# Mobile seven-axis collaborative arm

**Who needs it**
- A rental firm hires out machine-tending arms by the week. Units roll off a van, work beside people the same day, and come back knocked and splashed.
- Product: a seven-axis collaborative arm with 3D camera, microphones and speaker near the tool, on its own wheeled bench with a work table.

**Performance**
- Reach 1,400 mm, shoulder to wrist centre; payload 12 kg at the flange throughout.
- Base and shoulder turn at 100°/s or more; repeatability ±0.05 mm.
- Stands unanchored through every permitted move and emergency stop.
- Table at least 400 × 650 mm, 800 to 1,050 mm high, bearing 500 N anywhere.

**Size and mass**
- Rolls through a 900 mm doorway with its cables coiled.
- Arm at most 60 kg; whole unit at most 650 kg, for the van's tail lift.

**Surroundings and safety**
- Arm IP65 against coolant; bench stays dry. 5 to 40 °C, two shifts.
- ISO 10218-1 and ISO/TS 15066. One person can free someone trapped while drive power is off.
- The arm's state shows from every side.
- The firm's technicians exchange knocked outer parts and failed joints with hand tools.

**Must fit**
- Control box, supplied: 35 kg, 300 × 350 × 250 mm, 230 V in, 48 V and 1.5 kW out. It rides in the bench.
- Tool flange ISO 9409-1-50-7-M6, two 8-pin M8 sockets with 24 V, three air lines at 6 bar.
- The firm's fixed stands: four M12 bolts on a 220 mm circle, two 8 mm pins, one round and one diamond, 224 mm apart, 6 mm high.

**Volume and maker**
- 300 a year.
- A robot builder with machining, sheet-metal and assembly shops, and outside suppliers for foundry work, forging, plastics, extrusion, printing, gears, electronics and coating.

## Design

## What 12 kg at full stretch asks

Until pieces can be weighed, I estimate the upper arm at 10 kg, elbow 7, forearm 4.5 and head 4.5, centred 0.35, 0.70, 1.05 and 1.45 m from the shoulder axis. The flange face lies at 1.52 m. The shoulder must hold

9.81 × (10×0.35 + 7×0.70 + 4.5×1.05 + 4.5×1.45 + 12×1.52) = 372 N m.

The same sum gives 145 N m at the elbow and 16 N m at the wrist. About the base, the stretched arm has an inertia of 47 kg m², so 7 rad/s² takes 330 N m.

The bench has the hardest case: base and shoulder both running at 120°/s and changing speed together. I estimate 1,520 N m of overturning moment, still to be tested.

## Four choices that set the layout

| Choice | Alternative at the brief's limits | Taken |
|---|---|---|
| Staying upright | Outriggers: without ballast the unit weighs 228 kg, so its feet need 1,520 / (228×9.81) = 0.68 m from the middle. That is 1.4 m across, to be folded at every door | Ballast, feet 359 mm from the middle |
| Shoulder and elbow | Links side by side: about 141 mm offset puts 28×9.81×0.141 = 39 N m on the upper-arm roll when the arm is level | Forks, so that bend and roll axes cross |
| Wrist | A second cheek: its bearing isn't needed, as 16.5 kg at 0.12 m tilts the drive's own rollers with 19 N m, and they bear 187 | One-sided forearm that swings out round the head |
| Lines | Hoses and cables outside snag in rental use | All inside the arm, through hollow drives; outside run only the robot cable from the bench to the foot, the stop button's lead and the mains cord |

## A narrow bench that mustn't tip

Sixteen 24 kg steel plates lie on the bench's shelf, 35 mm off centre against the table. Two M12 threaded rods, each with a nut on top and one under the shelf, hold them down, as cap screws aren't sold long enough. With the control box the unit weighs 615 kg and resists about 615×9.81×0.359 = 2,170 N m. I allow 2,100 in the worst direction. 500 N at the table's outer edge, 795 mm from the middle, takes off 500×(0.795−0.359) = 218 N m. Of the 2,170 that leaves about 1,950, 28% above the arm's 1,520. Fourteen plates and feet 319 mm from the middle would leave about 1,540, only 1% above an estimate. Levelling castors lift the wheels and park the bench on rubber feet.

The feet stand 70 mm outside the legs, under soles that reach out past them. With arm and table at their worst, one foot bears about 3,500 N, so the castors are bought for 400 kg. That bends the sole with 245 N m. Over the 99 mm of the leg's chamfer, 12 mm of steel sees 103 MPa; 8 mm would see 232, about its yield point.

The control box stands on the plates, whose top is 540 mm above the floor; the deck's underside is at 932 mm. Two brackets under the rods' upper nuts take a 25 mm strap over the box. Pulled to 500 N, it presses down with 1,000 N. At a friction of 0.3 the box then resists (1,000 + 343)×0.3 = 403 N sideways, more than its own weight; loose, it would slide at 103 N. A 20 mm aluminium plate on the deck carries the foot's bolt pattern.

## Seven drives in four sizes

Each joint has a bought strain-wave reducer with crossed-roller output bearing, a frameless motor, a spring-applied brake, and absolute encoders on motor and output. Ratings take a gear efficiency of 0.64 to 0.69. Brake torque at the joint is brake × ratio.

| Axis | Needed, N m | Rated / peak, N m | Brake, N m |
|---|---|---|---|
| 1 base | 330, accelerating | 380 / 700 | 640 |
| 2 shoulder | 372 | 380 / 700 | 640 |
| 3, 4 upper-arm roll, elbow | 145 | 178 / 345 | 348 |
| 5, 6 forearm roll, wrist | 16 | 48 / 96 | 60 |
| 7 flange | 12, load 100 mm off axis | 21 / 41 | 24 |

The shoulder is the tight one. It holds 12 kg continuously only while the load's centre is within (380−372)/(12×9.81) = 0.07 m of the flange face.

Bearings limit acceleration. Gravity puts 323 N m on axis 3's rollers, rated 450 running. The remaining 127 N m allow 3 rad/s² at full reach, and the controller holds to that. The next reducer size would cure it, but weighs 4.9 kg instead of 2.4 and has a 160 mm flange instead of 124.

The fork's thick cheek takes the drive torque. A ball bearing on a stub in the thin cheek shares the side load, 163 mm from the shoulder's rollers. In the upper arm's waist, a tube about 108 mm across with a 5 mm wall, 700 N m gives 18 MPa; the open cheeks beyond it are still to be tested.

At 1.52 m, 0.05 mm is 33 µrad; one count of a 23-bit encoder is 0.75 µrad.

## Lines that turn with the joints

The cable tubes have bores of 28, 22, 15 and 11 mm. Supply and bus run from servo board to servo board; three hoses and two camera lines run past them. No output grips the harness, so it twists over its length, with slack at the two axes that turn ±360°. Couplers at shoulder and elbow part the hoses and camera lines. The large boards shed heat through aluminium bridges into the motor's end shield.

## Coolant, fingers and signals

Each joint has a light ring behind a diffusing band. A lip seal beside it closes the moving gap against a machined face. Covers squeeze a foam strip by a third, and their screw bosses stand on feet that set this squeeze. A membrane vent lets the arm breathe. Beside the joint bodies, the forks' as-cast cheeks stand 3 mm off at the closest: room for casting scatter. Toward the cheeks' edges the gap widens, and a fingertip can get in. Below the joint bodies it is 36 mm at the shoulder and wider at the elbow, so a hand can get in; contact at both places is still to be tested. Guards must close both gaps at every joint angle; their shape, and any travel lost, have to be worked out.

## How the pieces are made

| Pieces | Material | Process, and what it asks |
|---|---|---|
| Foot, forks, joint bodies, forearm, head | aluminium A356 | Sand cast: closed hollow shapes need cores, and 300 a year doesn't justify seven sets of steel dies. Walls mostly 4.5 to 7 mm, 1.5° draft, 2 mm stock on milled faces |
| Ten covers and head shells | PC-ABS | Injection moulded, 2.5 mm. The volume is low for moulds, but spares must fit the seals without handwork |
| Light bands | PC | Turned from tube |
| Hubs, stubs, collar, nose, motor housings | aluminium 6061-T6 | Turned: round seats, true to each other |
| Motor shafts | alloy steel 42CrMo4 | Turned, bearing seats ground |
| Bench, table, ballast | mild steel S235 | Laser-cut, bent where needed, powder coated; frame and table welded |
| Head's dark panel, bench's bezel and diffusers | acrylic | Laser-cut |
| Stylus for pen or probe | PA12 | Powder printed, as it changes with the job |

Reducers, motors, brakes, bearings, seals, camera, connectors and castors are bought.

## Assembly and exchange

Drives are built and plugged up on the bench, then run into their castings on a dowel. The arm grows from the foot outward. Each limb is lowered between its fork's cheeks; hub and stub then come in from outside. One round and one diamond pin locate the foot. Each output has a centring spigot and a diamond pin, so neither joint is forced by hole scatter.

Covers come off with a hex key, but the one in the shoulder fork's saddle only with the arm above it lifted out. A failed roll drive in upper arm or forearm comes out only after the bend drive beside it, and the arm then needs recalibration. The wrist's light band lies in sealant between forearm and collar, without glue; it comes off once head, collar and drive are out.

## Against the brief

| Target | Verdict |
|---|---|
| Reach 1,400 mm | Met: 700 + 700 |
| 12 kg throughout | To be tested: 372 of 380 N m, by estimated masses. If the weighed pieces or a longer tool ask more, the links must get lighter or the shoulder's drive stronger |
| 100°/s | To be tested: set for 120, motor at 3,200 rpm |
| ±0.05 mm | To be tested |
| Stands unanchored | To be tested: about 1,950 against 1,520 N m with the table's edge loaded, 2,100 without; the controller limits combined moves |
| Table size and height | Met: 449 × 750 mm, at 930 mm |
| Table load 500 N | To be tested: with all of it at one corner, a bracket's flange sees about 99 MPa shear, where S235 yields at 136, and the corner may droop 11 mm. The firm must say whether its work allows that; if not, each flange needs a stay to its leg |
| 900 mm doorway | Met: about 840 mm, with the robot cable's plug pulled out of the bench |
| Arm 60 kg, unit 650 kg | 53 and 615 kg estimated; to be weighed |
| IP65, 5 to 40 °C, two shifts | To be tested |
| Safety standards | Missed until guards close the forks' gaps, where a finger or hand can be caught. Otherwise to be tested: contact torque is estimated from encoders and currents, without torque sensors |
| Freeing a person | To be tested: a hold-to-run button restores the brakes' supply while the motor supply stays cut. It sits on the bench's front, and the arm's end can be 0.32 + 1.52 = 1.84 m away, so where one person can push while holding it, or a second button, has to be worked out |
| State visible | Met: seven light rings, each closed all round; the base's, 182 mm across, is in view from every side |
| Hand-tool exchange | Met for the covers, though the saddle's needs the arm lifted out; missed for four of the light bands, which are bonded on and must be held so that hand tools free them; joints to be tested |
| Control box | Met: its 300 mm fit between brackets 306 mm apart, held by a strap, with 142 mm above it; box and strap aren't drawn |
| 48 V, 1.5 kW | To be tested: at rated torque and full speed the base alone draws 380×2.09 / 0.64 = 1,240 W before motor losses, so the controller caps the sum |
| Tool and stand interfaces | Met: seven M6 threads and a pin hole on 50 mm, two 8-pin M8 sockets with 24 V, three air ports on 10 bar fittings; in the foot, four M12 holes on 220 mm and two 8 mm pin holes 224 mm apart, 6.5 mm deep |
| Camera, microphones, speaker near the tool | Met: all in the head, 196 to 238 mm behind the flange face |

One more trade-off is mine: the joints have no hard stops. The control box's safety controller watches their limits and those on combined moves, and stops the arm in time. From 120°/s at 3 rad/s² the shoulder needs 2.09²/(2×3) = 0.73 rad, so its braking begins 42° before its limit, and earlier while base or elbow move too. Even at 7 rad/s², the most that the controller allows, forearm roll and wrist need 3.49²/(2×7) = 0.87 rad, or 50°, from 200°/s, and the flange 6.28²/(2×7) = 2.82 rad, or 162°, from 360°/s. This is still to be tested, and whether encoders and controller are as reliable as ISO 10218-1 asks of such limits has to be worked out; if they aren't, the joints need hard stops.

Not yet in the model that follows:
- the forks' guards: these hold up its release
- a fixing that hand tools free, for the four bonded light bands, whose room beside light ring and seal has to be worked out: this holds it up too

design.py (build123d, millimetres) builds the pieces and their assembly, and ends with product, the parts list, where each made piece names the folder of its shop programs. Its other words: bodies: what moves as one, the first standing still; joins: how the copies of a body hold; joints: a tree, each at 0 in the pose drawn; couples: gears, screws, belts and cables; cables: drawn only; order: each copy with the way it comes from, and how far; show: about six seconds of the product at work; carries: the load of its use; yearly: how many are made in a year; spec: the ratings, loads, sizes and flows of such a product; drives: what moves each axis; tools: tool points with their payload; unit: two parts of one bought reducer or screw. Part 1 of 5:

FILE: design.py
"""Seven-axis collaborative arm, 1400 mm reach to the wrist's centre and 12 kg payload, on its wheeled bench."""
import math
from bisect import bisect
from collections import namedtuple
from functools import cache
from itertools import accumulate

from build123d import *


# ---------------------------------------------------------------- axes
SHOULDER_HEIGHT, UPPER_ARM, FOREARM, FLANGE = 440, 700, 700, 120
POSE = {1: -2, 2: 31, 3: 0, 4: -149, 5: 0, 6: -62, 7: 0}  # from upright; bends count about +X
TRAVEL = {1: 360, 2: 120, 3: 180, 4: 150, 5: 180, 6: 145, 7: 360}
SPEED = {1: 120, 2: 120, 3: 150, 4: 150, 5: 200, 6: 200, 7: 360}
AXES = {1: "base", 2: "shoulder", 3: "upper arm roll", 4: "elbow", 5: "forearm roll", 6: "wrist", 7: "flange"}
LINKS = ("bench", "shoulder fork", "shoulder body", "upper arm", "elbow body", "forearm", "head", "nose")
PAYLOAD = 12
# By its model of arm and payload the controller holds each move to 7 rad/s2, the tool to 4.5 m/s, and each crossed-roller bearing to its running moment.
# With 12 kg at full reach that leaves the shoulder 3 rad/s2: 427 of 450 Nm at axis 3 and 164 of 187 Nm at axis 5. It gets less while base or elbow move too.
# Brakes that fall shut at full speed give these two 610 and 260 Nm, a third of what they bear at rest.

# ---------------------------------------------------------------- screws: pitch, tap drill, clearance hole, head, counterbore, key
Thread = namedtuple("Thread", "pitch drill clear head sink key")
METRIC = {2: Thread(0.4, 1.6, 2.4, 3.8, 4.4, 1.5), 2.5: Thread(0.45, 2.05, 2.9, 4.5, 5.5, 2), 3: Thread(0.5, 2.5, 3.4, 5.5, 6.5, 2.5), 4: Thread(0.7, 3.3, 4.5, 7, 8, 3),
          5: Thread(0.8, 4.2, 5.5, 8.5, 9.5, 4), 6: Thread(1, 5, 6.6, 10, 11, 5), 8: Thread(1.25, 6.8, 9, 13, 14, 6), 12: Thread(1.75, 10.2, 13.5, 18, 22, 10)}
LEAD_IN, COUNTERSINK = 0.5, 6.9
SLIP, BOND, PRESS, K5 = 0.04, 0.06, 0.06, 0.01  # on the diameter: play of a spigot or locating pin, gap for adhesive, interference, a bearing's tight seat
DIAMOND_LAND, DIAMOND_FLANK, DIAMOND_PRESS = 0.25, 30, 0.02  # a diamond pin: the width of its two lands, as a part of its diameter; the slope of its flanks; its shank's interference

# ---------------------------------------------------------------- drives
# Depths count back from the output face. Bolts: count, circle, thread, length. Amps: rated and peak, in a phase. Phase: a motor core, and the hole for three.
# Grams: reducer, stator, rotor, brake. Tilt: the moment that the crossed rollers bear, running and at rest. Seal: diameter and width of the one round the cable tube.
# Rated and peak are the motor's torque x the ratio x an efficiency of 0.64 to 0.69.
# A board's room lies between it and the output's encoder ring: a large board has the tails of its bus pins over that ring, a small one outside it.
Bolts = namedtuple("Bolts", "count circle m length")
Board = namedtuple("Board", "name d bore posts m socket plug_in plug_out motor_at brake_at lead_at motor_socket lead_socket reader pin amps room")
LARGE = Board("large", 96, 34, 84, 3, (15, 13, 8), 17, 32, 42.5, 34, 41, (21, 8, 7), (6, 6, 7), (40, 58), 2.4, 50, 3.5)
SMALL = Board("small", 60, 20, 52, 2.5, (10, 9, 5.5), 12, 21.5, 26, 19.5, 25, (13.5, 7, 5), (5, 4, 6), (22, 34), 1.4, 15, 1.5)
Drive = namedtuple("Drive", "size ratio rated peak flange seat pilot gear pitch output tilt recess dowel mount out web tie tube seal bearing stator rotor stack wall motor brake brake_screws board motor_nm brake_nm brake_w amps phase grams")
D40 = Drive(size=40, ratio=160, rated=380, peak=700, flange=160, seat=27, pilot=132, gear=57, pitch=102, output=122, tilt=(760, 3600), recess=56, dowel=6, mount=Bolts(12, 146, 6, 30), out=Bolts(12, 76, 8, 25), web=13,
            tie=Bolts(6, 123, 4, 65), tube=(28, 32), seal=(42, 4), bearing=("6808", 40, 52, 7), stator=115, rotor=73, stack=25, wall=9, motor=38, brake=(72, 20), brake_screws=Bolts(3, 62, 3, 16),
            board=LARGE, motor_nm=(3.7, 6.5), brake_nm=4, brake_w=15, amps=(27, 48), phase=(3, 7.5), grams=(4900, 1200, 280, 500))
D32 = Drive(size=32, ratio=120, rated=178, peak=345, flange=124, seat=24, pilot=102, gear=46, pitch=81, output=96, tilt=(450, 1750), recess=44, dowel=4, mount=Bolts(12, 112, 5, 25), out=Bolts(12, 64, 6, 20), web=11,
            tie=Bolts(6, 93, 3, 55), tube=(22, 26), seal=(34, 4), bearing=("6807", 35, 47, 7), stator=85, rotor=55, stack=20, wall=9, motor=29, brake=(72, 14), brake_screws=Bolts(3, 62, 3, 14),
            board=LARGE, motor_nm=(2.2, 4.2), brake_nm=2.9, brake_w=12, amps=(16, 31), phase=(2, 5), grams=(2400, 560, 145, 330))
D20 = Drive(size=20, ratio=100, rated=48, peak=96, flange=96, seat=20, pilot=74, gear=33, pitch=52, output=70, tilt=(187, 770), recess=34, dowel=4, mount=Bolts(12, 85, 4, 20), out=Bolts(8, 52, 5, 16), web=9,
            tie=Bolts(6, 66.5, 2.5, 35), tube=(15, 18), seal=(24, 3), bearing=("6705", 25, 32, 4), stator=60, rotor=38, stack=12, wall=6, motor=17, brake=(44, 9), brake_screws=Bolts(3, 38, 2, 10),
            board=SMALL, motor_nm=(0.7, 1.4), brake_nm=0.6, brake_w=7, amps=(6, 12), phase=(1.3, 3.5), grams=(1100, 175, 42, 70))
D17 = Drive(size=17, ratio=80, rated=21, peak=41, flange=78, seat=19, pilot=62, gear=29, pitch=43, output=56, tilt=(100, 400), recess=28, dowel=3, mount=Bolts(8, 70, 3, 16), out=Bolts(8, 44, 4, 12), web=5.5,
            tie=Bolts(6, 55.5, 2, 30), tube=(11, 14), seal=(20, 3), bearing=("6704", 20, 27, 4), stator=50, rotor=31, stack=9, wall=6, motor=14, brake=(38, 8), brake_screws=Bolts(3, 32.5, 2, 10),
            board=SMALL, motor_nm=(0.38, 0.75), brake_nm=0.3, brake_w=5, amps=(5, 9), phase=(1.3, 3.5), grams=(640, 95, 22, 45))
DRIVES = {1: D40, 2: D40, 3: D32, 4: D32, 5: D20, 6: D20, 7: D17}
SPIGOT, PCB, FLANGE_STEP = 3, 1.6, 3  # height of a link's pilot in the output ring; board thickness; how far the output stands out of the reducer's flange
TUBE_ROOM, ENCODER_RING = 0.5, 2  # all round the cable tube, which stands free in the motor shaft; thickness of an encoder ring
PIN_TAIL, PIN_PLAY, SIGNAL_HOLE, SIGNAL_PITCH = 1.6, 0.3, 0.7, 1.6  # a bus socket's pins: how far they stand out of the board, play in their holes; its four thin ones
FLAT, SPRING_GAP, SLEEVE_WALL = 0.7, 0.7, 0.3  # depth of the flats on a motor shaft; fitted height of its wave spring; sleeve round the motor's cores
RETAINERS = {LARGE: (0.8, 0.5, 2), SMALL: (0.5, 0.35, 1.35)}  # the ring behind the rear bearing: thickness, depth of its groove, width
MOTOR_LEAD, BRAKE_LEAD, LIGHT_LEAD, READER_LEAD, FIRST_POST, FIRST_BRAKE_SCREW, BRIDGE_ANGLE = 56, 120, 165, 270, 90, 30, 21  # angles about a drive's axis
BRIDGE, BRIDGE_AT, BRIDGE_SCREWS, GAP_PAD = (10, 24), 42, 14, (2, 1.5)  # takes a large board's heat to the end shield: section, radius, its screws apart; its pad, free and fitted
LEAD_SLOT, WRIST_FUSE = 6, 15  # the light ring's lead goes in with its drive through this slot; amps that the thin cores beyond the elbow bear
BANDS = {1: (182, 26), 2: (170, 26.5), 3: (138, 23), 4: (132, 23.5), 5: (105, 19), 6: (110, 8), 7: (88, 15)}  # light bands: diameter, width
BAND_WALL, COLLAR_WIDTH, STRIP = 2.5, 11, (5, 1)
BAND_LIPS, BAND_SCREWS = {1: 3, 2: 10, 3: 3, 4: 10, 5: 3, 6: 2, 7: 3}, {40: (45, 225), 32: (45, 225), 20: (105, 255, 285, 345)}
CAPPED, BAND_SINK = {2: 4, 4: 1.5}, 2  # bands that reach over the bolt ring and are screwed on, with their chamfer; depth of the screws' heads
RIM_SEALS, RIM_SEAL = {1: 178, 2: 131, 3: 134, 4: 105, 5: 101, 6: 100, 7: 85}, (1.9, 3.5)  # the lip seal in each band's rim: its seat; width of its body, depth of its rebate
# Its lip: fitted and free height, length, thickness at root and tip; how far inside the flange's rim its root lies.
# The seal stops on the reducer's flange, so that band and glue line don't count: of its 1 mm of deflection, 0.55 at least is left at all tolerances.
LIP_FITTED, LIP_FREE, LIP_LENGTH, LIP_THICK, LIP_INSET = 2, 3, 3.8, (1, 0.5), 5

# The harness. Each lead: its diameter, its lane where the harness lies flat, and its place in a cable tube.
Lead = namedtuple("Lead", "d lane place")
HOSES = {"air 1": Lead(3, 4.8, (1.6, 3.3)), "air 2": Lead(3, 7.9, (2.1, 0)), "air 3": Lead(3, 11, (1.6, -3.3))}
HARNESS = {LARGE: {"plus": Lead(3.4, -5.6, (-4.8, 1.9)), "minus": Lead(3.4, -2.1, (-4.8, -1.9)), "bus": Lead(3.5, 1.4, (-1.5, 0)), "camera data": Lead(2, -8.5, (-7.6, 3)), "camera supply": Lead(2, -10.6, (-7.6, -3)), **HOSES},
           SMALL: {"plus": Lead(2, -3.1, (-3.8, 1.2)), "minus": Lead(2, -1, (-3.8, -1.2)), "bus": Lead(3, 1.6, (-1.3, 0)), "camera data": Lead(2, -5.2, (-4.4, 3.5)), "camera supply": Lead(2, -7.3, (-4.4, -3.5)), **HOSES}}
GROMMET = 6  # how far the open liner in each output reaches into the next link
COUPLER, COUPLER_EAR, COUPLER_LEVEL = (20, 32, 14), 3, 8  # on both hubs, for hoses and camera lines: length, width, height; its ears; the harness over the hub

# ---------------------------------------------------------------- links: Z along the link, X along its bend axis, parted at Y = 0
LEAN = math.tan(math.radians(1.5))
STOCK, COVER_WALL, SEAM, SADDLE_SEAM, FOAM = 2, 2.5, 1, 2, 1.5  # a foam strip, so many times as thick, lies in each seam
SEAM_DRAFT, HATCH_SEAM, HEAD_SEAM = 0.55, 1.2, 1.4  # a deep edge's draft widens its seam to this mean, which takes a thicker strip
PRY_NOTCH, SIDE_NOTCH, NOTCH_DEPTH = (20, 2), (8, 2), 1  # in a cover's lower end and in the wrist cover's sides: length, width
FOOT_D, FOOT_TOP, FOOT_WALL, FOOT_SOLE, FOOT_MOUTH = 252, 178, 7, 12, 150
FOOT_FLARE = ((124.2, 34), (119, 62), (108, 93), (95.5, 127), (89.8, 155), (88.5, FOOT_TOP))  # radius, height
FOOT_BOLTS, FOOT_PAD, SCALLOP = Bolts(4, 220, 12, 35), 18, 28
FOOT_DOWELS, FOOT_LID, LID_SCREWS, LID_SEAL, LID_GROOVE = (8, 224), (180, 2, 4), Bolts(8, 169, 3, 6), (155, 2), (2.5, 1.6)
DOWEL_IN_FOOT, DOWEL_IN_PLATE = 6, 14  # the holes in the foot's sole stay blind under its cored floor
PLUG_BOSS, PLUG_FACE, PLUG_HEIGHT = (106, 66), -130, 36
PLUG_CUTOUT, PLUG_HOLES = (60, 35), (83, 32)  # heavy rectangular connector, size 10 B

# Rows: z, x from, x of the widest line, x to, half width, fullness toward -X, fullness toward +X.
FORK_ROWS = ((-244, -91, 0, 91, 91, 2, 2), (-215, -92, 0, 93, 91.5, 2, 2), (-195, -100, 0, 104, 92, 2.1, 2.1), (-170, -113, 0, 125, 91, 2.6, 2.3), (-140, -118, 0, 143, 88, 3.6, 2.7),
             (-100, -119, 0, 146, 85, 5, 3.5), (-50, -119, 0, 146, 83, 5.6, 3.9), (0, -119, 0, 146, 81, 5.6, 4))
SHOULDER_ROWS = ((0, -98, -10, 98, 94, 2.8, 4), (22, -96, -9, 97, 92, 2.8, 3.9), (42, -92, -7, 93, 88, 2.7, 3.5), (60, -85, -5, 85, 82, 2.5, 2.9), (76, -79, -3, 77, 77, 2.3, 2.4),
                 (94, -73, -1, 69.5, 72, 2.1, 2.1), (127, -68, 0, 68, 68, 2, 2))
UPPER_ROWS = ((136, -68, 0, 68, 68, 2, 2), (190, -68, 0, 68, 68, 2, 2), (250, -66, 0, 66, 66, 2, 2), (312, -62, 0, 62, 62, 2, 2), (368, -58, 0, 58, 57, 2, 2), (420, -56, 0, 57, 54, 2.1, 2.1),
              (470, -59, 2, 68, 53, 2.4, 2.4), (520, -67, 5, 91, 53, 3, 2.8), (570, -80, 8, 117, 55, 3.8, 3.3), (620, -90, 10, 126, 59, 4.3, 3.9), (UPPER_ARM, -93, 10, 126, 63, 4.3, 4.2))
ELBOW_ROWS = ((0, -74, 0, 92, 66, 2.7, 6), (18, -73, 0, 90, 64.5, 2.7, 5.5), (34, -70, 0, 82, 62, 2.6, 4.3), (48, -67, 0, 68, 60, 2.5, 3), (60, -64, 0, 58, 58, 2.3, 2.4), (74, -61, 0, 53, 56, 2.2, 2.1),
              (100, -56, 0, 52.5, 54, 2, 2), (139, -52.5, 0, 52.5, 52.5, 2, 2))
FOREARM_ROWS = ((144, -52.5, 0, 52.5, 52.5, 2, 2), (230, -50, 0, 51, 50, 2, 2), (310, -43, 3, 51, 47, 2.1, 2.1), (390, -27, 19, 66, 47, 2.3, 2.3), (460, 4, 51, 101, 50, 2.6, 2.6),
                (530, 33, 79, 139, 54, 3, 3), (590, 44, 86, 146, 58, 3.5, 3.2), (650, 46, 86, 146, 61, 4, 3.2), (FOREARM, 46, 86, 146, 62, 4, 3.2))
HEAD_ROWS = ((-120, -48, 2, 34, 47, 2.8, 2.8), (-100, -50, -2, 36, 49, 3, 2.7), (-72, -52, -6, 43, 51, 2.9, 2.7), (-36, -53, -2, 59, 54, 2.7, 3.4), (0, -53, 0, 65, 56, 2.4, 4), (30, -52, 0, 62, 54, 2.2, 3.2), (55, -49.5, 0, 54, 50.5, 2, 2.2),
             (80, -48, 0, 50, 48.5, 2, 2))
FORK_CROWN, SHOULDER_CROWN, UPPER_CROWN, ELBOW_CROWN, FOREARM_CROWN, HEAD_CROWN = 77, 96, 62, 66, 72, 40
FORK_WALL, LINK_WALL, HEAD_WALL = 6, 5, 4.5

# A fork. Throat rows: y, flare, height where the cheeks end, floor, fullness. Cheeks: inner face as cast, pad, rim under the cover, lower end of the cover, its two lower screws (y, z).
# Land: the milled face that stands proud inside the thick cheek, for the drive's rim seal, and its diameter. What stays as cast is 3 clear of the limb.
Cheek = namedtuple("Cheek", "inner pad rim end screw")
Fork = namedtuple("Fork", "rows crown wall throat axis thick thin face drive hub hub_bolts land")
SHOULDER_FORK = Fork(FORK_ROWS, FORK_CROWN, FORK_WALL, ((0, 0, -76, -132, 2.4), (28, 0.7, -77, -137, 2.4), (54, 1.6, -80, -152, 2.3), (78, 3.4, -84, -178, 2.2), (104, 8, -90, -214, 2)), 0,
                     Cheek(99.5, 108, 116, -108, (36, -84)), Cheek(-91, -99, -104, -92, (36, -74)), 142, D40, (94, 120, 10), Bolts(12, 106, 6, 12), (98, 135))
ELBOW_FORK = Fork(UPPER_ROWS, UPPER_CROWN, LINK_WALL, ((0, 0, 640, 552, 1.7), (17, 0.5, 638, 542, 1.6), (34, 1.4, 636, 508, 1.4), (52, 2.9, 634, 440, 1.15), (70, 5.5, 632, 350, 1)), UPPER_ARM,
                  Cheek(80.5, 87, 95, 580, (26, 597)), Cheek(-69, -77, -78, 632, (24, 648)), 122, D32, (80, 102, 8), Bolts(12, 90, 5, 10), (79, 109))
CHEEK_WALL, CHEEK_WALL_FROM = 10.5, 600  # the elbow's thin cheek has a heavier inner wall from this height up, past the step for its cover
CHEEK_GAP = 1  # between an output's face and the land
OUTPUT_1 = FOOT_TOP + D40.seat
FORK_SOLE = OUTPUT_1 - SHOULDER_HEIGHT
SADDLE_MOUTH, SADDLE_D, SADDLE_COVER, SADDLE_FLOOR, SADDLE_SCREWS = 94, 117.5, 115.5, -160, Bolts(4, 104, 3, 8)
STUB_BEARING, STUB_D, STUB_FLANGE, STUB_BOLTS = ("6808", 40, 52, 7), 45, (70, 6), Bolts(4, 60, 4, 12)
STUB_SEAT, STUB_FLOAT = STUB_BEARING[2] - K5, 0.5  # the stub's spigot carries the load, in a bore that is cut in line with the hub's
STUB_SEAL, STUB_BOSS = 4, (64, 12.5)  # width of the shaft seal in front of the bearing; the boss for both inside the body: diameter, depth
STUB_DEPTH, STUB_O_RING, STUB_GROOVE = STUB_SEAL + STUB_BEARING[3], (42, 2), (2.7, 4.5)  # between spigot and cheek; its groove's width, and middle under the flange

# The body between a fork's cheeks: its two end faces, its neck, the hatch on its back (x from, x to, z) and the hatch's screws (x, x, y).
Knuckle = namedtuple("Knuckle", "rows crown seat end neck drive next hatch screws")
SHOULDER = Knuckle(SHOULDER_ROWS, SHOULDER_CROWN, 70, -88, 118, D40, D32, (-66, 47, -48), (-36, 20, 72))
ELBOW = Knuckle(ELBOW_ROWS, ELBOW_CROWN, 54, -66, 130, D32, D20, (-48, 36, -12), (-16, 20, 58))
TEST_SCREW, TEST_HOLES_AT = 8, 12  # two screws in the shoulder body's side close the holes for the arm's leak test: length, height
VENT, VENT_AT = (4, 4), (12, -8)  # a membrane in the elbow's hatch lets the sealed arm breathe: diameter, length; x, y
UPPER_ROOT, FOREARM_ROOT = SHOULDER.neck + D32.seat, ELBOW.neck + D20.seat

WRIST_SEAT, WRIST_RIM, WRIST_FACE, WRIST_COVER_END, WRIST_NOTCH_AT = 68, 116, 142, 552, 600
WRIST_SCOOP = ((WRIST_SEAT + STOCK, 600), (54, 530), (-14, 446))  # x, z: room for the head to swing
WRIST_SCREWS = [(side * y, z) for y, z in ((28, 570), (30, FOREARM + 43)) for side in (1, -1)]
HEAD_SIDE, HEAD_SEAT = WRIST_SEAT - D20.seat, 55
HEAD_BROW, HEAD_SPLIT, HEAD_SLANT = 9, -10, 40  # slant of the front edge; where the seam crosses the axis, and its slant
HEAD_SCREWS, HEAD_LUG, LUG_DEPTH, LUG_CUTTER = ((-30, 52.9), (30, 54)), 44, 12, 6  # along the seam, and the half width there; milled inner face of the lugs
HEAD_TONGUE, TONGUE_FACE = 5, HEAD_LUG - 0.15
PANEL_Y, PANEL_THICK, PANEL = -44, 2, ((-32, -102), (13, -102), (13, -52), (-32, -22))  # x, z
PANEL_RIM, HEAD_SLIT, HEAD_SLIT_AT = 3.5, (16, 2.5), (20, -138)
HEAD_PINHOLE, HEAD_PINHOLES = 1.2, ((34, -46), (27, -138))  # x, z
CAMERA, CAMERA_AT, CAMERA_FRONT, CAMERA_PLUG = (34, 20, 38), (-10, -76), -38, (22, 4, 22)
CAMERA_SCREWS, CAMERA_DOWELS, CAMERA_SCREW, CAMERA_DOWEL = [(-7, 8), (7, 14)], [(-7, 14), (7, 8)], (3, 10), (3, 8)  # in its end: across, and from its front
ANGLE, ANGLE_WIDTH, ANGLE_SIDE, ANGLE_HEEL = (60, 25, 5), 28, -35, 4  # the camera's bracket: leg, foot, wall; its width, the Y of its outer edge, the chamfer that clears the cover
CAMERA_PAD, PAD_CUTTER, PAD_ROW, PAD_SCREWS, PAD_DOWELS = HEAD_SIDE - D20.web, 12, -36.5, 9, 22  # milled inside the head's web: its X; the Z of its holes
CAMERA_BOARD, CAMERA_BOARD_AT, CAMERA_POSTS, CAMERA_POST_HEIGHT = (30, 28), 17, [(11.5, 10.5), (-11.5, -10.5)], 5  # on the bracket's leg
CAMERA_INLET, CAMERA_OUTLET = (2, 10.5), (-12, 10.5)  # its sockets for 48 V and 5 V
SPEAKER, SPEAKER_AT, MICROPHONES, MICROPHONES_AT = (24, 5), (-10, 40, -76), (24, 3), (-2, 35, -118)
OUTPUT_7 = HEAD_SEAT + D17.seat
NOSE_D, NOSE_BACK, NOSE_FRONT, NOSE_ROUND, NOSE_PLATE, NOSE_BORE, NOSE_FLOOR = 90, 71.5, 116, 7, (82, 10), 66, 106
NOSE_SCREWS, AIR_PORTS, NOSE_SOCKETS, NOSE_BUTTON, NOSE_PORTS_Z = Bolts(6, 75, 3, 30), (136, 150, 164), (90, 35), 152, 95
FLANGE_D, FLANGE_RECESS, FLANGE_BOLTS = 63, (31.5, 6), Bolts(8, 50, 6, 12)  # ISO 9409-1-50-7-M6
STYLUS_DISC, STYLUS_D, STYLUS_LENGTH, STYLUS_RIB = (65, 11), 26, 112, (8, 12, 54)
PORT_CIRCLE, PORT_D, PORT_FLOOR = 76, 6, 110
PORT_WELL, DUCT_D, DUCT_MOUTH, DUCT_SLOPE, DUCT_LENGTH, NIPPLE, NOSE_CONE = (4, 106.5), 2.5, (29, 104), 30, 9.5, 5, 6  # the air's way from the hoses to the ports
NOSE_DOWEL, NOSE_DOWEL_AT, STYLUS_SLEEVE, SLEEVE_HEAD = (3, 8), 210, (9, 5), (11, 1)
NOSE_POSTS, NOSE_POST_HEIGHT, PORT_SOCKET_AT = Bolts(4, SMALL.posts, 2.5, 5), 6, 23

# ---------------------------------------------------------------- bench, in the product's frame
BENCH, LEG_CHAMFER, LEG_SIDE, LEG_RETURN = 345, 275, 205, 262  # from the middle: outer faces, where the chamfer, the leg's side and its return end
CASTOR_HEIGHT, SOLE, DECK, DECK_TOP, SHELF, SHELF_TOP = 130, 12, 8, 940, 8, 220
SOLE_REACH = 40  # how far the soles stand out past the legs, to carry the castors
HEAVY_STEEL, STEEL, SKIN = 5, 3, 2  # sheet thicknesses, and inner bend radii
CELLS_FROM, CELL_STEP, CELLS_HALF, CELL_WEB = 215, 33, 39, 6
CELL_NODES = ((-2, 0, 0), (-15, 4, 6), (12, -3, -5), (-17, 2, -4), (6, -6, 7), (-10, 5, 9), (16, -2, -3), (-4, 7, 2), (13, 0, -8), (-14, -5, 5), (8, 3, 0), (-18, -2, -7), (15, 6, 4), (-6, -4, -6),
              (11, 2, 8), (-16, 0, 3), (5, -5, -4), (-12, 4, 6), (14, -3, 0), (0, 0, 0))  # across, along, and the rise of its rib
PANEL_AT, FRONT_AT, PANEL_SCREWS, PANEL_HOLE, CABLE_NOTCH = 290, 322, (280, 575, 870), 7, (22, 40)
PANEL_GAP, PANEL_TAPE = 2, (18, 3)  # between a panel and each leg, for the weldment's scatter; the foam tape in it
BEZEL, BEZEL_WINDOW, BEZEL_GRIP, BEZEL_SCREWS = (290, 215, 925, 10), (194, 265, 778), (96, 36, 862), [(x, z) for x in (-122, 122) for z in (240, 900)]
MAIN_SWITCH_AT, RELEASE_AT, ROBOT_SOCKET_AT, MAINS_AT, STOP_GLAND_AT = (0, 718), (0, 648), (10, 440), (30, 345), (-45, 505)  # x, z on the front
SPARE_PORTS = [(75, z) for z in (570, 615, 660)]  # for the control box's network and signal sockets, closed by plugs
BEZEL_NOTCHES = ((-BEZEL[0] / 2, 16, 62, (465, 790)), (BEZEL_WINDOW[0] / 2, 8, 46, (340, 715)))  # the edge that they are in, depth, height, places
RELEASE_BUTTON = (22, 25, 30)  # thread, head, length behind the panel
TABLE_TOP, TABLE_END, TABLE_HALF, TABLE_LIP = 930, 795, 375, 35
GUSSET, TABLE_SCREWS = ((610, 884), (400, 655)), (690, 790, 885)
RIB_AT, RIB_HEIGHT = 360, 30  # under the table's inner edge
CLINCH = {4: (5.4, 7.9, 2), 5: (6.4, 8.7, 2), 6: (8.7, 11, 4)}  # self-clinching nuts: hole, body, height
PLATE, PLATE_THICK, PLATE_BOLTS = 330, 20, [(i * 145, j * 145) for i in (1, -1) for j in (1, -1)] + [(145, 0), (-145, 0)]
SERVICE_HOLE = FOOT_LID[0] + 4  # through deck and plate: the foot's lid comes off from inside the bench
CASTOR_AT, CASTOR_PLATE, CASTOR_HOLES, WHEEL, CASTOR_TRAIL = 317, (85, 100, 4), (60, 80), (100, 32), 36
CASTOR_FOOT, CASTOR_REACH, CASTOR_LIFT = (44, 14), 60, 2  # parked, each stands on its rubber foot, which is locked outward on the diagonal, and its wheel is off the floor
STOP_AT, STOP_BOX, STOP_OUTLET, CORD = (-195, -195), (72, 72, 62), 30, 7
MAINS_PLUG, MAINS_PLUG_AT = (37, 55), (170, -250)  # CEE 7/7
TERMINAL, TERMINAL_AT, SHELF_STUD, PANEL_STUD, EARTH_STUD, LUG = (44, 24, 22), (30, -215), (110, -215), (100, 300), (5, 16), (10, 0.8, 16)
SIDE_STUD, STRAP_REACH, STRAP_LOOP = (150, 330), 28, 90  # a side panel's earth stud; how far inside it the shelf has one for its strap; the strap's slack
CLIPS_AT, CLIP_STUD, CLIP = [(130, z) for z in (400, 535, 670)], (4, 12), (6, 10, 11)  # for live and neutral, behind the bezel: bore, width, reach
# The feet stand 359 from the middle, and the plates lie off centre to balance the table: with control box and payload the bench resists 2100 Nm or more each way, and 1950 with 500 N at the table's outer edge.
# The loaded arm overturns it with 1520 Nm when base and shoulder run at 120 deg/s and both change speed at 7 rad/s2, centrifugal and Coriolis forces counted, and with 1500 Nm when their brakes
# fall shut at that speed. The controller holds moves of more axes at once to the same 1520 Nm. The feet hold 2100 Nm about the base axis.
WEIGHT, WEIGHTS, WEIGHT_AT, WEIGHT_GRIP = (400, 400, 20), 16, (-35, 5), (100, 28, 160)  # 24 kg each
WEIGHT_SCREWS, WEIGHT_SCREW, WEIGHT_NUT = [(170, 0), (-170, 0)], (12, 360), (18, 10.8)  # threaded rods through plates and shelf, with a nut at each end: its flats, its height
MOUNTING_FACE = DECK_TOP + PLATE_THICK


# ================================================================ sculpted bodies
def section(z, x0, xc, x1, half, n0, n1):
    """The outline at height z: x0 to x1 long, widest at xc, full to the powers n0 and n1, leaning in from the parting by the draft."""
    edges, fine = [], []
    for k in range(401):
        c, s = math.cos(k * math.pi / 400), math.sin(k * math.pi / 400)
        reach, n = (x1 - xc, n1) if c > 0 else (x0 - xc, n0)
        rise = s ** (2 / n) if 0 < k < 400 else 0
        fine.append(Vector(xc + (reach - math.copysign(LEAN * half * rise, reach)) * abs(c) ** (2 / n), half * rise, z))
    run = [0, *accumulate((b - a).length for a, b in zip(fine, fine[1:]))]
    spots = [(bisect(run, s := run[-1] * k / 14) - 1, s) for k in range(1, 14)]
    points = [fine[0], *(fine[i] + (fine[i + 1] - fine[i]) * ((s - run[i]) / (run[i + 1] - run[i])) for i, s in spots), fine[-1]]
    for side in (1, -1):
        ways = [Vector(-LEAN, side * way, 0).normalized() * (run[-1] / 14) for way in (1, -1)]
        edges.append(Edge.make_spline([Vector(p.X, side * p.Y, z) for p in points], ways, parameters=list(range(15)), scale=False))
    return Wire(edges)


def crown(row, depth):
    """Rows that close a body beyond this row, over depth, as a barrel about the bend axis."""
    z, x0, xc, x1, half, n0, n1 = row
    rows = []
    for angle in (15, 30, 45, 58, 69, 78, 84):
        s = math.sin(math.radians(angle))
        rows.append((z + depth * s, xc + (x0 - xc) * (1 - s ** n0) ** (1 / n0), xc, xc + (x1 - xc) * (1 - s ** n1) ** (1 / n1), half * math.cos(math.radians(angle)), n0, n1))
    return rows


def even(rows, count):
    """Rows at even steps, on curves that pass through the given ones without overshoot."""
    steps = [math.hypot(b[0] - a[0], b[4] - a[4], (b[3] - a[3]) / 2) for a, b in zip(rows, rows[1:])]
    rates = [[(v - u) / h for u, v in zip(a, b)] for a, b, h in zip(rows, rows[1:], steps)]
    slopes = [rates[0], *([2 * p * q / (p + q) if p * q > 0 else 0 for p, q in zip(a, b)] for a, b in zip(rates, rates[1:])), rates[-1]]
    out = []
    for i in range(count):
        s, k = i * sum(steps) / (count - 1), 0
        while k < len(steps) - 1 and s > steps[k]:
            s, k = s - steps[k], k + 1
        t, h = s / steps[k], steps[k]
        out.append([(1 + 2 * t) * (1 - t) ** 2 * a + t * (1 - t) ** 2 * h * p + t * t * (3 - 2 * t) * b + t * t * (t - 1) * h * q for a, b, p, q in zip(rows[k], rows[k + 1], slopes[k], slopes[k + 1])])
    return out


@cache
def body(rows, wall=0, start=0, end=0):
    """A smooth solid through rows, or with wall the room in it. start, end: the depth of a crown that closes that end."""
    inset = []
    for k, r in enumerate(rows):
        a, b = rows[max(k - 1, 0)], rows[min(k + 1, len(rows) - 1)]
        step = [wall * math.hypot(1, (b[i] - a[i]) / (b[0] - a[0])) for i in (1, 3, 4)]
        inset.append((r[0], r[1] + step[0], r[2], r[3] - step[1], r[4] - step[2], r[5], r[6]))
    rows = (crown(inset[0], wall - start)[::-1] if start else []) + inset + (crown(inset[-1], end - wall) if end else [])
    return Solid.make_loft([section(*r) for r in even(rows, 22 if rows[-1][0] - rows[0][0] < 400 else 34)])


@cache
def throat(fork, wall=0):
    """The gap between a fork's cheeks, or with wall the gap and the walls round it. It widens both ways from the parting."""
    wires, top = [], fork.axis + fork.crown + 30
    for y, flare, knee, floor, n in [(-r[0], *r[1:]) for r in fork.throat[:0:-1]] + list(fork.throat):
        left, right, low = fork.thin.inner - flare - wall, fork.thick.inner + flare + wall, floor - wall * (1 + (knee - floor) * abs(y) / 5000)
        mid, half = (left + right) / 2, (right - left) / 2
        spots = [Vector(mid + half * c, y, knee + (low - knee) * math.sqrt(1 - abs(c) ** n)) for c in (-1, -0.97, -0.87, -0.68, -0.38, 0, 0.38, 0.68, 0.87, 0.97, 1)]
        bow = Edge.make_spline(spots, [Vector(0, 0, way * (knee - spots[1].Z)) for way in (-1, 1)], parameters=list(range(11)), scale=False)
        wires.append(Wire([bow, *Wire.make_polygon([(right, y, knee), (right, y, top), (left, y, top), (left, y, knee)], close=False).edges()]))
    return Solid.make_loft(wires)


def box(x0=-300, x1=300, y0=-300, y1=300, z0=-300, z1=900):
    return Solid.make_box(abs(x1 - x0), abs(y1 - y0), abs(z1 - z0), Plane((min(x0, x1), min(y0, y1), min(z0, z1))))


def rod(d, z0, z1, x=0, y=0):
    """A cylinder along Z."""
    return Solid.make_cylinder(d / 2, abs(z1 - z0), Plane((x, y, min(z0, z1)), x_dir=(1, 1, 0)))


def cross_rod(d, x0, x1, y=0, z=0):
    """A cylinder along X."""
    return Solid.make_cylinder(d / 2, abs(x1 - x0), Plane((min(x0, x1), y, z), x_dir=(0, 1, 1), z_dir=(1, 0, 0)))


def polar(r, angle):
    return r * math.cos(math.radians(angle)), r * math.sin(math.radians(angle))


def circle_of(bolts, first=0):
    return [polar(bolts.circle / 2, first + 360 * k / bolts.count) for k in range(bolts.count)]


def chamfered(points):
    """An outline (r, z); a third figure chamfers that corner."""
    out = []
    for before, p, after in zip(points[-1:] + points[:-1], points, points[1:] + points[:1]):
        for q in (before, after) if len(p) > 2 else ():
            t = p[2] / math.dist(p[:2], q[:2])
            out.append((p[0] + t * (q[0] - p[0]), p[1] + t * (q[1] - p[1])))
        out += [p] * (len(p) == 2)
    return out


def turned(points):
    """The half section of a round piece, as a face to revolve about Z."""
    return Face(Wire.make_polygon([(r, 0, z) for r, z in chamfered(points)]))


def ring(bore, d, z0, z1, edge=0):
    corner = (edge,) if edge else ()
    return turned([(bore / 2, z0, *corner), (d / 2, z0, *corner), (d / 2, z1, *corner), (bore / 2, z1, *corner)])


# ================================================================ holes
# A set of like holes, sunk from a plane against its normal. above: how far over the plane the tool starts to cut.
Holes = namedtuple("Holes", "plane points d depth thread thread_depth sink_d sink reamed above cone flat", defaults=(0, 0, 0, 0, False, 0, False, False))


def tapped(plane, points, m, depth, through=False):
    """Through: depth is the wall, and the tap runs out of it."""
    thread = depth + 2 * METRIC[m].pitch if through else depth
    return Holes(plane, points, METRIC[m].drill, thread + 2 * METRIC[m].pitch, m, thread)


def cleared(plane, points, m, depth, sink=0, sink_d=0, above=0):
    return Holes(plane, points, METRIC[m].clear, depth + 0.5, sink_d=(sink_d or METRIC[m].sink) if sink else 0, sink=sink, above=above)


def countersunk(plane, depth):
    """For one M3 screw to ISO 10642."""
    return Holes(plane, [(0, 0)], METRIC[3].clear, depth + 0.5, sink_d=COUNTERSINK, cone=True, above=1)


def reamed(plane, points, d, depth):
    return Holes(plane, points, d, depth, reamed=True)


def sink(*sets):
    """Cuts the holes into the part that is being built."""
    tools = []
    for h in sets:
        if h.reamed:
            side = [(h.d / 2, h.above), (h.d / 2, -h.depth), (h.d / 2 - 0.1, -h.depth), (h.d / 2 - 0.1, -h.depth - 1)]
        else:
            step, wide = (h.thread_depth, h.thread) if h.thread else (h.sink, h.sink_d * (not h.cone))
            neck = wide or h.d
            side = [(h.sink_d / 2 + h.above, h.above), (neck / 2, (neck - h.sink_d) / 2)] if h.cone else [(neck / 2, h.above)]
            side += [(wide / 2, -step), (h.d / 2, -step)] * bool(wide) + [(h.d / 2, -h.depth)]
        tip = side[-1][1] - side[-1][0] * math.tan(math.radians(20)) * (not h.flat)
        tool = Solid.revolve(turned([(0, h.above), *side, (0, tip)]), 360, Axis.Z)
        tools += [tool.moved(h.plane.location * Location((*p, 0), (0, 0, 37))) for p in h.points]
    add(tools, mode=Mode.SUBTRACT, clean=False)


def bore(plane, d, depth, above=1):
    """A seat sunk from a plane, with its lead-in."""
    side = [(0, above), (d / 2 + LEAD_IN, above), (d / 2 + LEAD_IN, 0), (d / 2, -LEAD_IN), (d / 2, -depth), (0, -depth)]
    return Solid.revolve(turned(side), 360, Axis.Z).moved(plane.location * Rot(0, 0, 37))


def facing(way, at, z=0):
    """A plane that looks along an axis; across the bend axis its own X points down the link, or up it when it looks toward -X."""
    return {"+Z": Plane((0, 0, at)), "-Z": Plane((0, 0, at), (-1, 0, 0), (0, 0, -1)), "+X": Plane((at, 0, z), (0, 0, -1), (1, 0, 0)), "-X": Plane((at, 0, z), (0, 0, 1), (-1, 0, 0))}[way]


def seat_depth(d):
    """Thickness of the ring in a link that a drive is screwed to."""
    return 3 * d.mount.m


def lead_slot_ends(d):
    return [polar(r, light_angle(d)) for r in (d.pilot / 2 - LEAD_SLOT / 2, d.mount.circle / 2 - 1)]


def seat_bore(d, plane):
    """The bore for a drive's pilot, and open to it the slot for the light ring's lead."""
    with BuildSketch(plane.offset(1)) as slot:
        SlotArc(Edge.make_line(*lead_slot_ends(d)), LEAD_SLOT)
    return bore(plane, d.pilot, seat_depth(d) + 1) + Solid.extrude(slot.sketch.face(), plane.z_dir * -(seat_depth(d) + 2))


def flange_dowel(d):
    """Clocks a drive in its link, so that the encoders' zero goes with the drive."""
    return polar(d.mount.circle / 2, 180 / d.mount.count)


def seat_holes(d, plane):
    return [tapped(plane, circle_of(d.mount), d.mount.m, 2.3 * d.mount.m), reamed(plane, [flange_dowel(d)], d.dowel, d.dowel + 2)]


def light_angle(d):
    return 180 - 180 / d.mount.count


def pin_depth(d):
    """How deep the diamond pin that clocks a link on a drive's output is pressed into that link. It stands one diameter proud."""
    return d.dowel + 2


def output_holes(d, plane, thick, sink_d):
    """For the web that is screwed to a drive's output: plane is the output face, and the web lies over it."""
    back, bolts = Plane(plane.origin, -plane.x_dir, -plane.z_dir), circle_of(d.out, out_first(d))
    return [cleared(back, bolts, d.out.m, d.web), Holes(plane.offset(thick), bolts, sink_d, thick - d.web, above=1, flat=True), reamed(back, [(-d.out.circle / 2, 0)], d.dowel, pin_depth(d))]


def out_first(d):
    return 180 / d.out.count


def cable_hole(d):
    return d.tube[0] + 2


# ================================================================ the links: sand castings in A356, milled, painted white
def scallops(wall, floor):
    """The four flutes over the foot's bolts."""
    with BuildPart() as flutes:
        for z, flare in ((floor, 0), (FOOT_TOP - 20, 5.5)):
            with BuildSketch(Plane.XY.offset(z)):
                with Locations((FOOT_BOLTS.circle / 2 + 20, 0)):
                    SlotCenterToCenter(40, SCALLOP + flare + 2 * wall)
        loft()
    return [flutes.part.solid().rotate(Axis.Z, 45 + 90 * k) for k in range(FOOT_BOLTS.count)]


@cache
def foot_skin(over=0):
    """over: stock on the sole and the top; the plug's face always has its own."""
    with BuildPart() as skin:
        with BuildSketch(Plane.XZ):
            with BuildLine():
                flare = Spline((FOOT_D / 2, 0), *FOOT_FLARE, tangents=((-LEAN, 1), (-LEAN, 1)))
                top = FOOT_FLARE[-1][0]
                Polyline(flare @ 1, *[(top - LEAN * over, FOOT_TOP + over)] * bool(over), (0, FOOT_TOP + over), (0, -over), *[(FOOT_D / 2 + LEAN * over, -over)] * bool(over), flare @ 0)
            make_face()
        revolve(axis=Axis.Z)
        width, height = PLUG_BOSS
        with BuildSketch(Plane.XY.offset(-over)):
            with Locations((0, PLUG_FACE + 37 - 2 * STOCK)):
                RectangleRounded(width + 4, 74, 6)
        extrude(amount=height + over, taper=1.5)
        fillet(skin.edges().filter_by(lambda e: abs(e.center().Z - height) < 0.01 and e.geom_type != GeomType.BSPLINE and e.center().Y < -95), 4)
        add(scallops(0, FOOT_PAD + STOCK), mode=Mode.SUBTRACT)
    return skin.part


@cache
def foot_room():
    with BuildPart() as room:
        ceiling = FOOT_TOP - seat_depth(D40)
        with BuildSketch(Plane.XZ):
            with BuildLine():
                wall = Spline((FOOT_D / 2 - FOOT_WALL - 0.5, FOOT_SOLE), *[(r - FOOT_WALL - 0.5, z) for r, z in FOOT_FLARE[:-2]], (FOOT_FLARE[-2][0] - FOOT_WALL, ceiling))
                bore = D40.pilot / 2 - STOCK
                Polyline(wall @ 1, (bore, ceiling), (bore, FOOT_TOP + 10), (0, FOOT_TOP + 10), (0, -10), (FOOT_MOUTH / 2, -10), (FOOT_MOUTH / 2, FOOT_SOLE), wall @ 0)
            make_face()
        revolve(axis=Axis.Z)
        add(box(-PLUG_CUTOUT[0] / 2 - 5, PLUG_CUTOUT[0] / 2 + 5, PLUG_FACE + 8, -80, FOOT_SOLE + 1, PLUG_BOSS[1] - FOOT_WALL - 1))
        add(scallops(FOOT_WALL - 0.5, FOOT_SOLE - 1), mode=Mode.SUBTRACT)
    return room.part


PLUG_PLANE = Plane((0, PLUG_FACE, PLUG_HEIGHT), (1, 0, 0), (0, -1, 0))
PLUG_POINTS = [(i * PLUG_HOLES[0] / 2, j * PLUG_HOLES[1] / 2) for i in (1, -1) for j in (1, -1)]
FOOT_SEAT = Plane((0, 0, FOOT_TOP), (0, 1, 0), (0, 0, 1))


def foot_holes():
    return [*seat_holes(D40, FOOT_SEAT), cleared(facing("-Z", 0), circle_of(FOOT_BOLTS, 45), 12, FOOT_PAD),
            Holes(facing("+Z", FOOT_PAD + STOCK), circle_of(FOOT_BOLTS, 45), METRIC[12].sink, STOCK, above=1, flat=True),
            tapped(facing("-Z", FOOT_LID[2]), circle_of(LID_SCREWS), LID_SCREWS.m, 5),
            reamed(facing("-Z", 0), [(FOOT_DOWELS[1] / 2, 0), (-FOOT_DOWELS[1] / 2, 0)], FOOT_DOWELS[0], DOWEL_IN_FOOT + 0.5), tapped(PLUG_PLANE, PLUG_POINTS, 4, 9)]


def make_foot():
    with BuildPart() as foot:
        add(foot_skin())
        add(foot_room(), mode=Mode.SUBTRACT)
        add([seat_bore(D40, FOOT_SEAT), rod(FOOT_LID[0] + 1, 0, FOOT_LID[2]), box(y1=PLUG_FACE)], mode=Mode.SUBTRACT)
        revolve(ring(LID_SEAL[0], LID_SEAL[0] + 2 * LID_GROOVE[0], FOOT_LID[2], FOOT_LID[2] + LID_GROOVE[1]), Axis.Z, mode=Mode.SUBTRACT)
        with BuildSketch(PLUG_PLANE):
            RectangleRounded(*PLUG_CUTOUT, 5.5)
        extrude(amount=-9, mode=Mode.SUBTRACT)
        sink(*foot_holes())
    return foot.part


# ---------------------------------------------------------------- the two forks: shoulder fork and upper arm
@cache
def fork_skin(f):
    with BuildPart() as skin:
        add(body(f.rows, end=f.crown))
        add([throat(f), box(x0=f.face)], mode=Mode.SUBTRACT, clean=False)
        add(cross_rod(f.land[1], f.land[0], f.thick.inner + f.wall - 1, z=f.axis), clean=False)
    return skin.part


def cheek_way(cheek):
    return 1 if cheek.inner > 0 else -1


def cover_screws(f, cheek):
    """(y, z) of a cheek cover's screws: the upper two go into the hub, or the upper one into the stub, the lower two into posts."""
    r, y, z = (f.hub_bolts if cheek is f.thick else STUB_BOLTS).circle / 2, *cheek.screw
    upper = [polar(r, a) for a in (60, 120)] if cheek is f.thick else [(0, r)]
    return [(u, f.axis + v) for u, v in upper], [(y, z), (-y, z)]


@cache
def fork_room(f):
    shoulder = f is SHOULDER_FORK
    with BuildPart() as room:
        add(body(f.rows, f.wall, end=f.crown))
        floor = FORK_SOLE + D40.web + STOCK if shoulder else UPPER_ROOT + seat_depth(D32)
        add([throat(f, f.wall + 0.5), box(x0=f.face - f.wall), box(z1=floor)], mode=Mode.SUBTRACT, clean=False)
        kept = [cross_rod(f.hub[1] + 30, f.thick.inner, f.thick.pad + STOCK, z=f.axis), cross_rod(STUB_FLANGE[0] + 4, f.thin.inner, f.thin.pad - STOCK, z=f.axis)]
        kept += [cross_rod(11, c.inner, c.rim + 2 * STOCK * cheek_way(c), y, z) for c in (f.thick, f.thin) for y, z in cover_screws(f, c)[1]]
        if not shoulder:
            kept += throat(f, CHEEK_WALL).intersect(box(x1=0, z0=CHEEK_WALL_FROM)).solids()
        add(kept + [rod(SADDLE_D + 2 * f.wall, SADDLE_FLOOR - 9, -100)] * shoulder, mode=Mode.SUBTRACT, clean=False)
        if shoulder:
            add([rod(SADDLE_MOUTH, SADDLE_FLOOR - 12, SADDLE_FLOOR + 1), rod(SADDLE_D, SADDLE_FLOOR, -105)], clean=False)
        else:
            add(rod(D32.pilot - 2 * STOCK, UPPER_ROOT - 10, floor + 1), clean=False)
    return room.part


def hub_dowels(f):
    return [(side * f.hub_bolts.circle / 2, 0) for side in (1, -1)]


def fork_holes(f):
    thick, thin = facing("+X", f.thick.pad, f.axis), facing("-X", f.thin.pad, f.axis)
    holes = [tapped(thick, circle_of(f.hub_bolts, 15), f.hub_bolts.m, f.thick.pad - f.land[0], True), tapped(thin, circle_of(STUB_BOLTS, 45), 4, f.thin.inner - f.thin.pad, True),
             reamed(thick, hub_dowels(f), f.hub_bolts.m, f.thick.pad - f.land[0] + 0.5),
             tapped(facing("+X", f.thick.rim), [(-z, y) for y, z in cover_screws(f, f.thick)[1]], 3, 7), tapped(facing("-X", f.thin.rim), [(z, y) for y, z in cover_screws(f, f.thin)[1]], 3, 6)]
    if f is ELBOW_FORK:
        return holes + seat_holes(D32, facing("-Z", UPPER_ROOT))
    return holes + output_holes(D40, FOOT_SEAT.offset(FORK_SOLE - FOOT_TOP), D40.web + STOCK, 18) + [tapped(facing("+Z", SADDLE_FLOOR), circle_of(SADDLE_SCREWS, 45), 3, 9, True)]


def cheek_region(cheek, gap=0, face=200):
    return box(cheek.rim + gap * cheek_way(cheek), face * cheek_way(cheek), z0=cheek.end + gap)


def machine_cheeks(f):
    add([cheek_region(f.thick), cheek_region(f.thin)], mode=Mode.SUBTRACT, clean=False)
    add([cross_rod(f.hub[1] + 2, f.thick.pad, f.face, z=f.axis), cross_rod(STUB_FLANGE[0] + 6, f.thin.pad, -f.face, z=f.axis),
         bore(facing("+X", f.thick.pad, f.axis), f.hub[0], 12), bore(facing("-X", f.thin.pad, f.axis), STUB_D, 11)], mode=Mode.SUBTRACT, clean=False)


def beyond_output(d, plane, depth):
    """What is milled off a web that sits on a drive's output: all but its pilot, and the cable hole. plane: the output face."""
    pilot = d.recess / 2 - SLIP / 2
    cut = [(0, depth), (cable_hole(d) / 2, depth), (cable_hole(d) / 2, -SPIGOT), (pilot - 0.4, -SPIGOT), (pilot, 0.4 - SPIGOT), (pilot, 0), (250, 0), (250, -60), (0, -60)]
    return Solid.revolve(turned(cut), 360, Axis.Z).moved(plane.location * Rot(0, 0, 37))


def make_shoulder_fork():
    with BuildPart() as fork:
        add(fork_skin(SHOULDER_FORK))
        add(fork_room(SHOULDER_FORK), mode=Mode.SUBTRACT, clean=False)
        machine_cheeks(SHOULDER_FORK)
        add(beyond_output(D40, facing("+Z", FORK_SOLE), D40.web + 2 * STOCK), mode=Mode.SUBTRACT, clean=False)
        sink(*fork_holes(SHOULDER_FORK))
    return fork.part


def make_upper_arm():
    with BuildPart() as arm:
        add(fork_skin(ELBOW_FORK))
        add(fork_room(ELBOW_FORK), mode=Mode.SUBTRACT, clean=False)
        machine_cheeks(ELBOW_FORK)
        add([box(z1=UPPER_ROOT), seat_bore(D32, facing("-Z", UPPER_ROOT))], mode=Mode.SUBTRACT, clean=False)
        sink(*fork_holes(ELBOW_FORK))
    return arm.part


# ---------------------------------------------------------------- the two bodies between the cheeks
def hatch_screws(k):
    return [(x, side * k.screws[2]) for x in k.screws[:2] for side in (1, -1)]

def hatch_lugs(k, z0, z1):
    return [box(x - 5, x + 5, y - math.copysign(3.5, y), 2 * y, z0, z1) for x, y in hatch_screws(k)]


@cache
def test_holes(k):
    """A plane on the skin for each, in line with the hatch's screws."""
    skin = body(k.rows, start=k.crown)
    hits = [min(skin.find_intersection_points(Axis((x, 0, TEST_HOLES_AT), (0, -1, 0))), key=lambda hit: hit[0].Y) for x in k.screws[:2] * (k is SHOULDER)]
    return [Plane(point, z_dir=normal).offset(-0.1) for point, normal in hits]


def test_threads(k):
    return [tapped(plane, [(0, 0)], 3, TEST_SCREW, True)._replace(sink_d=COUNTERSINK, cone=True, above=1) for plane in test_holes(k)]


@cache
def knuckle_room(k):
    with BuildPart() as room:
        add(body(k.rows, LINK_WALL, start=k.crown))
        add(box(k.end + STUB_BEARING[3] + 3, k.seat - seat_depth(k.drive), z1=k.neck - k.next.web - STOCK), mode=Mode.INTERSECT, clean=False)
        bosses = [cross_rod(STUB_BOSS[0], k.end, k.end + STUB_BOSS[1]), *[drafted(plane.offset(-TEST_SCREW), BOSS, TEST_SCREW) for plane in test_holes(k)]]
        add(hatch_lugs(k, k.hatch[2] - 2 * STOCK, k.hatch[2] + 9) + bosses, mode=Mode.SUBTRACT, clean=False)
        add([cross_rod(k.drive.pilot - 2 * STOCK, k.seat - seat_depth(k.drive) - 1, k.seat + 10), cross_rod(STUB_BEARING[2] - 10, k.end - 10, k.end + STUB_BOSS[1] + 2)], clean=False)
    return room.part


def knuckle_holes(k):
    return [*seat_holes(k.drive, facing("+X", k.seat)), *output_holes(k.next, facing("-Z", k.neck), k.next.web + STOCK, 15), tapped(facing("-Z", k.hatch[2]), [(-x, y) for x, y in hatch_screws(k)], 3, 6)]


def make_knuckle(k):
    with BuildPart() as knuckle:
        add(body(k.rows, start=k.crown))
        add(box(k.end, k.seat), mode=Mode.INTERSECT, clean=False)
        add(knuckle_room(k), mode=Mode.SUBTRACT, clean=False)
        add([box(*k.hatch[:2], z1=k.hatch[2]), beyond_output(k.next, facing("-Z", k.neck), k.next.web + 2 * STOCK)], mode=Mode.SUBTRACT, clean=False)
        add([seat_bore(k.drive, facing("+X", k.seat)), bore(facing("-X", k.end), STUB_SEAT, STUB_DEPTH), cross_rod(STUB_BEARING[2] - 4, k.end, k.end + STUB_BOSS[1] + 1)], mode=Mode.SUBTRACT, clean=False)
        sink(*knuckle_holes(k), *test_threads(k))
    return knuckle.part


def make_shoulder_body():
    return make_knuckle(SHOULDER)


def make_elbow_body():
    return make_knuckle(ELBOW)


# ---------------------------------------------------------------- forearm
def scoop(wall=0):
    wires = []
    for y in (-90, 0, 90):
        spots = [Vector(x + wall + LEAN * abs(y), y, z - wall * k / 2) for k, (x, z) in enumerate(WRIST_SCOOP)]
        bow = Edge.make_spline(spots, [Vector(0, 0, -1), Vector(-1, 0, -1)])
        wires.append(Wire([bow, *Wire.make_polygon([spots[-1], (-80, y, spots[-1].Z), (-80, y, 820), (spots[0].X, y, 820), spots[0]], close=False).edges()]))
    return Solid.make_loft(wires, ruled=True)


@cache
def forearm_skin(over=0):
    with BuildPart() as skin:
        add(body(FOREARM_ROWS, end=FOREARM_CROWN))
        add([scoop(), box(x0=WRIST_FACE)], mode=Mode.SUBTRACT, clean=False)
        add(cross_rod(BANDS[6][0], WRIST_SEAT - over, WRIST_SEAT + 6, z=FOREARM), clean=False)
    return skin.part


@cache
def forearm_room():
    with BuildPart() as room:
        add(body(FOREARM_ROWS, LINK_WALL, end=FOREARM_CROWN))
        floor, ring_top = FOREARM_ROOT + seat_depth(D20), WRIST_SEAT + seat_depth(D20)
        add([scoop(LINK_WALL), box(x0=WRIST_FACE - LINK_WALL), box(z1=floor)], mode=Mode.SUBTRACT, clean=False)
        add([cross_rod(D20.flange + 2, WRIST_SEAT, ring_top, z=FOREARM), *[cross_rod(10, 60, WRIST_RIM + 2 * STOCK, y, z) for y, z in WRIST_SCREWS]], mode=Mode.SUBTRACT, clean=False)
        add([rod(D20.pilot - 2 * STOCK, FOREARM_ROOT - 10, floor + 1), cross_rod(D20.pilot - 2 * STOCK, WRIST_SEAT - 10, ring_top + 1, z=FOREARM)], clean=False)
    return room.part


def forearm_holes():
    return [*seat_holes(D20, facing("-Z", FOREARM_ROOT)), *seat_holes(D20, facing("-X", WRIST_SEAT, FOREARM)), tapped(facing("+X", WRIST_RIM), [(-z, y) for y, z in WRIST_SCREWS], 3, 7)]


def make_forearm():
    with BuildPart() as arm:
        add(forearm_skin())
        add(forearm_room(), mode=Mode.SUBTRACT, clean=False)
        add([box(x0=WRIST_RIM, z0=WRIST_COVER_END), box(z1=FOREARM_ROOT), seat_bore(D20, facing("-Z", FOREARM_ROOT)), seat_bore(D20, facing("-X", WRIST_SEAT, FOREARM))],
            mode=Mode.SUBTRACT, clean=False)
        sink(*forearm_holes())
    return arm.part


# ---------------------------------------------------------------- head
HEAD_RIM = Plane((0, 0, HEAD_SPLIT), (*polar(1, -HEAD_SLANT)[:1], 0, polar(1, -HEAD_SLANT)[1]), (-math.sin(math.radians(HEAD_SLANT)), 0, -math.cos(math.radians(HEAD_SLANT))))
HEAD_FRONT = Plane((0, 0, HEAD_SEAT + 8.5), (polar(1, HEAD_BROW)[0], 0, polar(1, HEAD_BROW)[1]), (-polar(1, HEAD_BROW)[1], 0, polar(1, HEAD_BROW)[0]))
HEAD_SEAT_PLANE = Plane((0, 0, HEAD_SEAT), (-1, 0, 0), (0, 0, 1))


def over(plane, gap=0):
    return box(z0=gap, z1=300).moved(plane.location)


def head_lugs(y0, y1, z0, z1):
    """Blocks at the cover's four screws; Z counts from the seam toward the cover."""
    return [box(u - 5, u + 5, side * y0, side * y1, z0, z1).moved(HEAD_RIM.location) for u, _ in HEAD_SCREWS for side in (1, -1)]


def lug_cuts():
    return [(u, side * (HEAD_LUG - LUG_CUTTER / 2)) for u, _ in HEAD_SCREWS for side in (1, -1)]


def head_screw_planes(y=0):
    return [Plane(HEAD_RIM.from_local_coords((u, side * (y or half), -6)), HEAD_RIM.x_dir, HEAD_RIM.y_dir * side) for u, half in HEAD_SCREWS for side in (1, -1)]


def head_countersinks():
    return [countersunk(plane, abs(plane.origin.Y) - HEAD_LUG + 1) for plane in head_screw_planes()]


@cache
def head_room():
    with BuildPart() as room:
        add(body(HEAD_ROWS, HEAD_WALL, start=HEAD_CROWN))
        floor = HEAD_SEAT - seat_depth(D17)
        add([box(x0=HEAD_SIDE - D20.web - STOCK), box(z0=floor), *head_lugs(HEAD_LUG - STOCK, 70, -LUG_DEPTH, 2 * STOCK)], mode=Mode.SUBTRACT, clean=False)
        add([rod(D17.pilot - 2 * STOCK, floor - 1, HEAD_SEAT + 5), rod(BANDS[7][0] + 2 - 2 * STOCK, HEAD_SEAT + STOCK, HEAD_SEAT + 30)], clean=False)
    return room.part


ANGLE_MIDDLE, ANGLE_SOLE = ANGLE_SIDE + ANGLE_WIDTH / 2, CAMERA_AT[1] + CAMERA[2] / 2
PAD_PLANE = Plane((CAMERA_PAD, ANGLE_MIDDLE, PAD_ROW), (0, 1, 0), (-1, 0, 0))
PAD_ENDS = [(side * ANGLE_WIDTH / 2, 1) for side in (1, -1)]


def both_sides(apart):
    return [(side * apart / 2, 0) for side in (1, -1)]


def pad_holes():
    """Blind, for the rim seal runs on the web's other face."""
    return [tapped(PAD_PLANE, both_sides(PAD_SCREWS), CAMERA_SCREW[0], 6), reamed(PAD_PLANE, both_sides(PAD_DOWELS), CAMERA_DOWEL[0], CAMERA_DOWEL[1] / 2)]


def head_holes():
    return [*seat_holes(D17, HEAD_SEAT_PLANE), *output_holes(D20, facing("-X", HEAD_SIDE), D20.web + STOCK, 10)]


def make_head():
    with BuildPart() as head:
        add(body(HEAD_ROWS, start=HEAD_CROWN))
        add([over(HEAD_RIM), over(HEAD_FRONT)], mode=Mode.SUBTRACT, clean=False)
        add(head_room(), mode=Mode.SUBTRACT, clean=False)
        add([beyond_output(D20, facing("-X", HEAD_SIDE), D20.web + 2 * STOCK), seat_bore(D17, HEAD_SEAT_PLANE), rod(BANDS[7][0] + 2, HEAD_SEAT, HEAD_SEAT + 30)],
            mode=Mode.SUBTRACT, clean=False)
        with BuildSketch(HEAD_RIM):
            with Locations(*lug_cuts()):
                SlotCenterToCenter(10, LUG_CUTTER)
        extrude(amount=-LUG_DEPTH - 1, mode=Mode.SUBTRACT, clean=False)
        with BuildSketch(PAD_PLANE):
            SlotArc(Edge.make_line(*PAD_ENDS), PAD_CUTTER)
        extrude(amount=STOCK + 1, mode=Mode.SUBTRACT, clean=False)
        sink(*head_holes(), *pad_holes(), *head_countersinks())
    return head.part


# ================================================================ covers: moulded PC-ABS, painted
# Each stands on small feet under its screws, which set the squeeze of the foam strip in its seam.
COVER_GRIP, COVER_SCREW, BOSS, BOSS_FOOT = 3, 8, 10, 6.4  # plastic under a screw's head; the screw's length; a boss's diameter, and its foot's
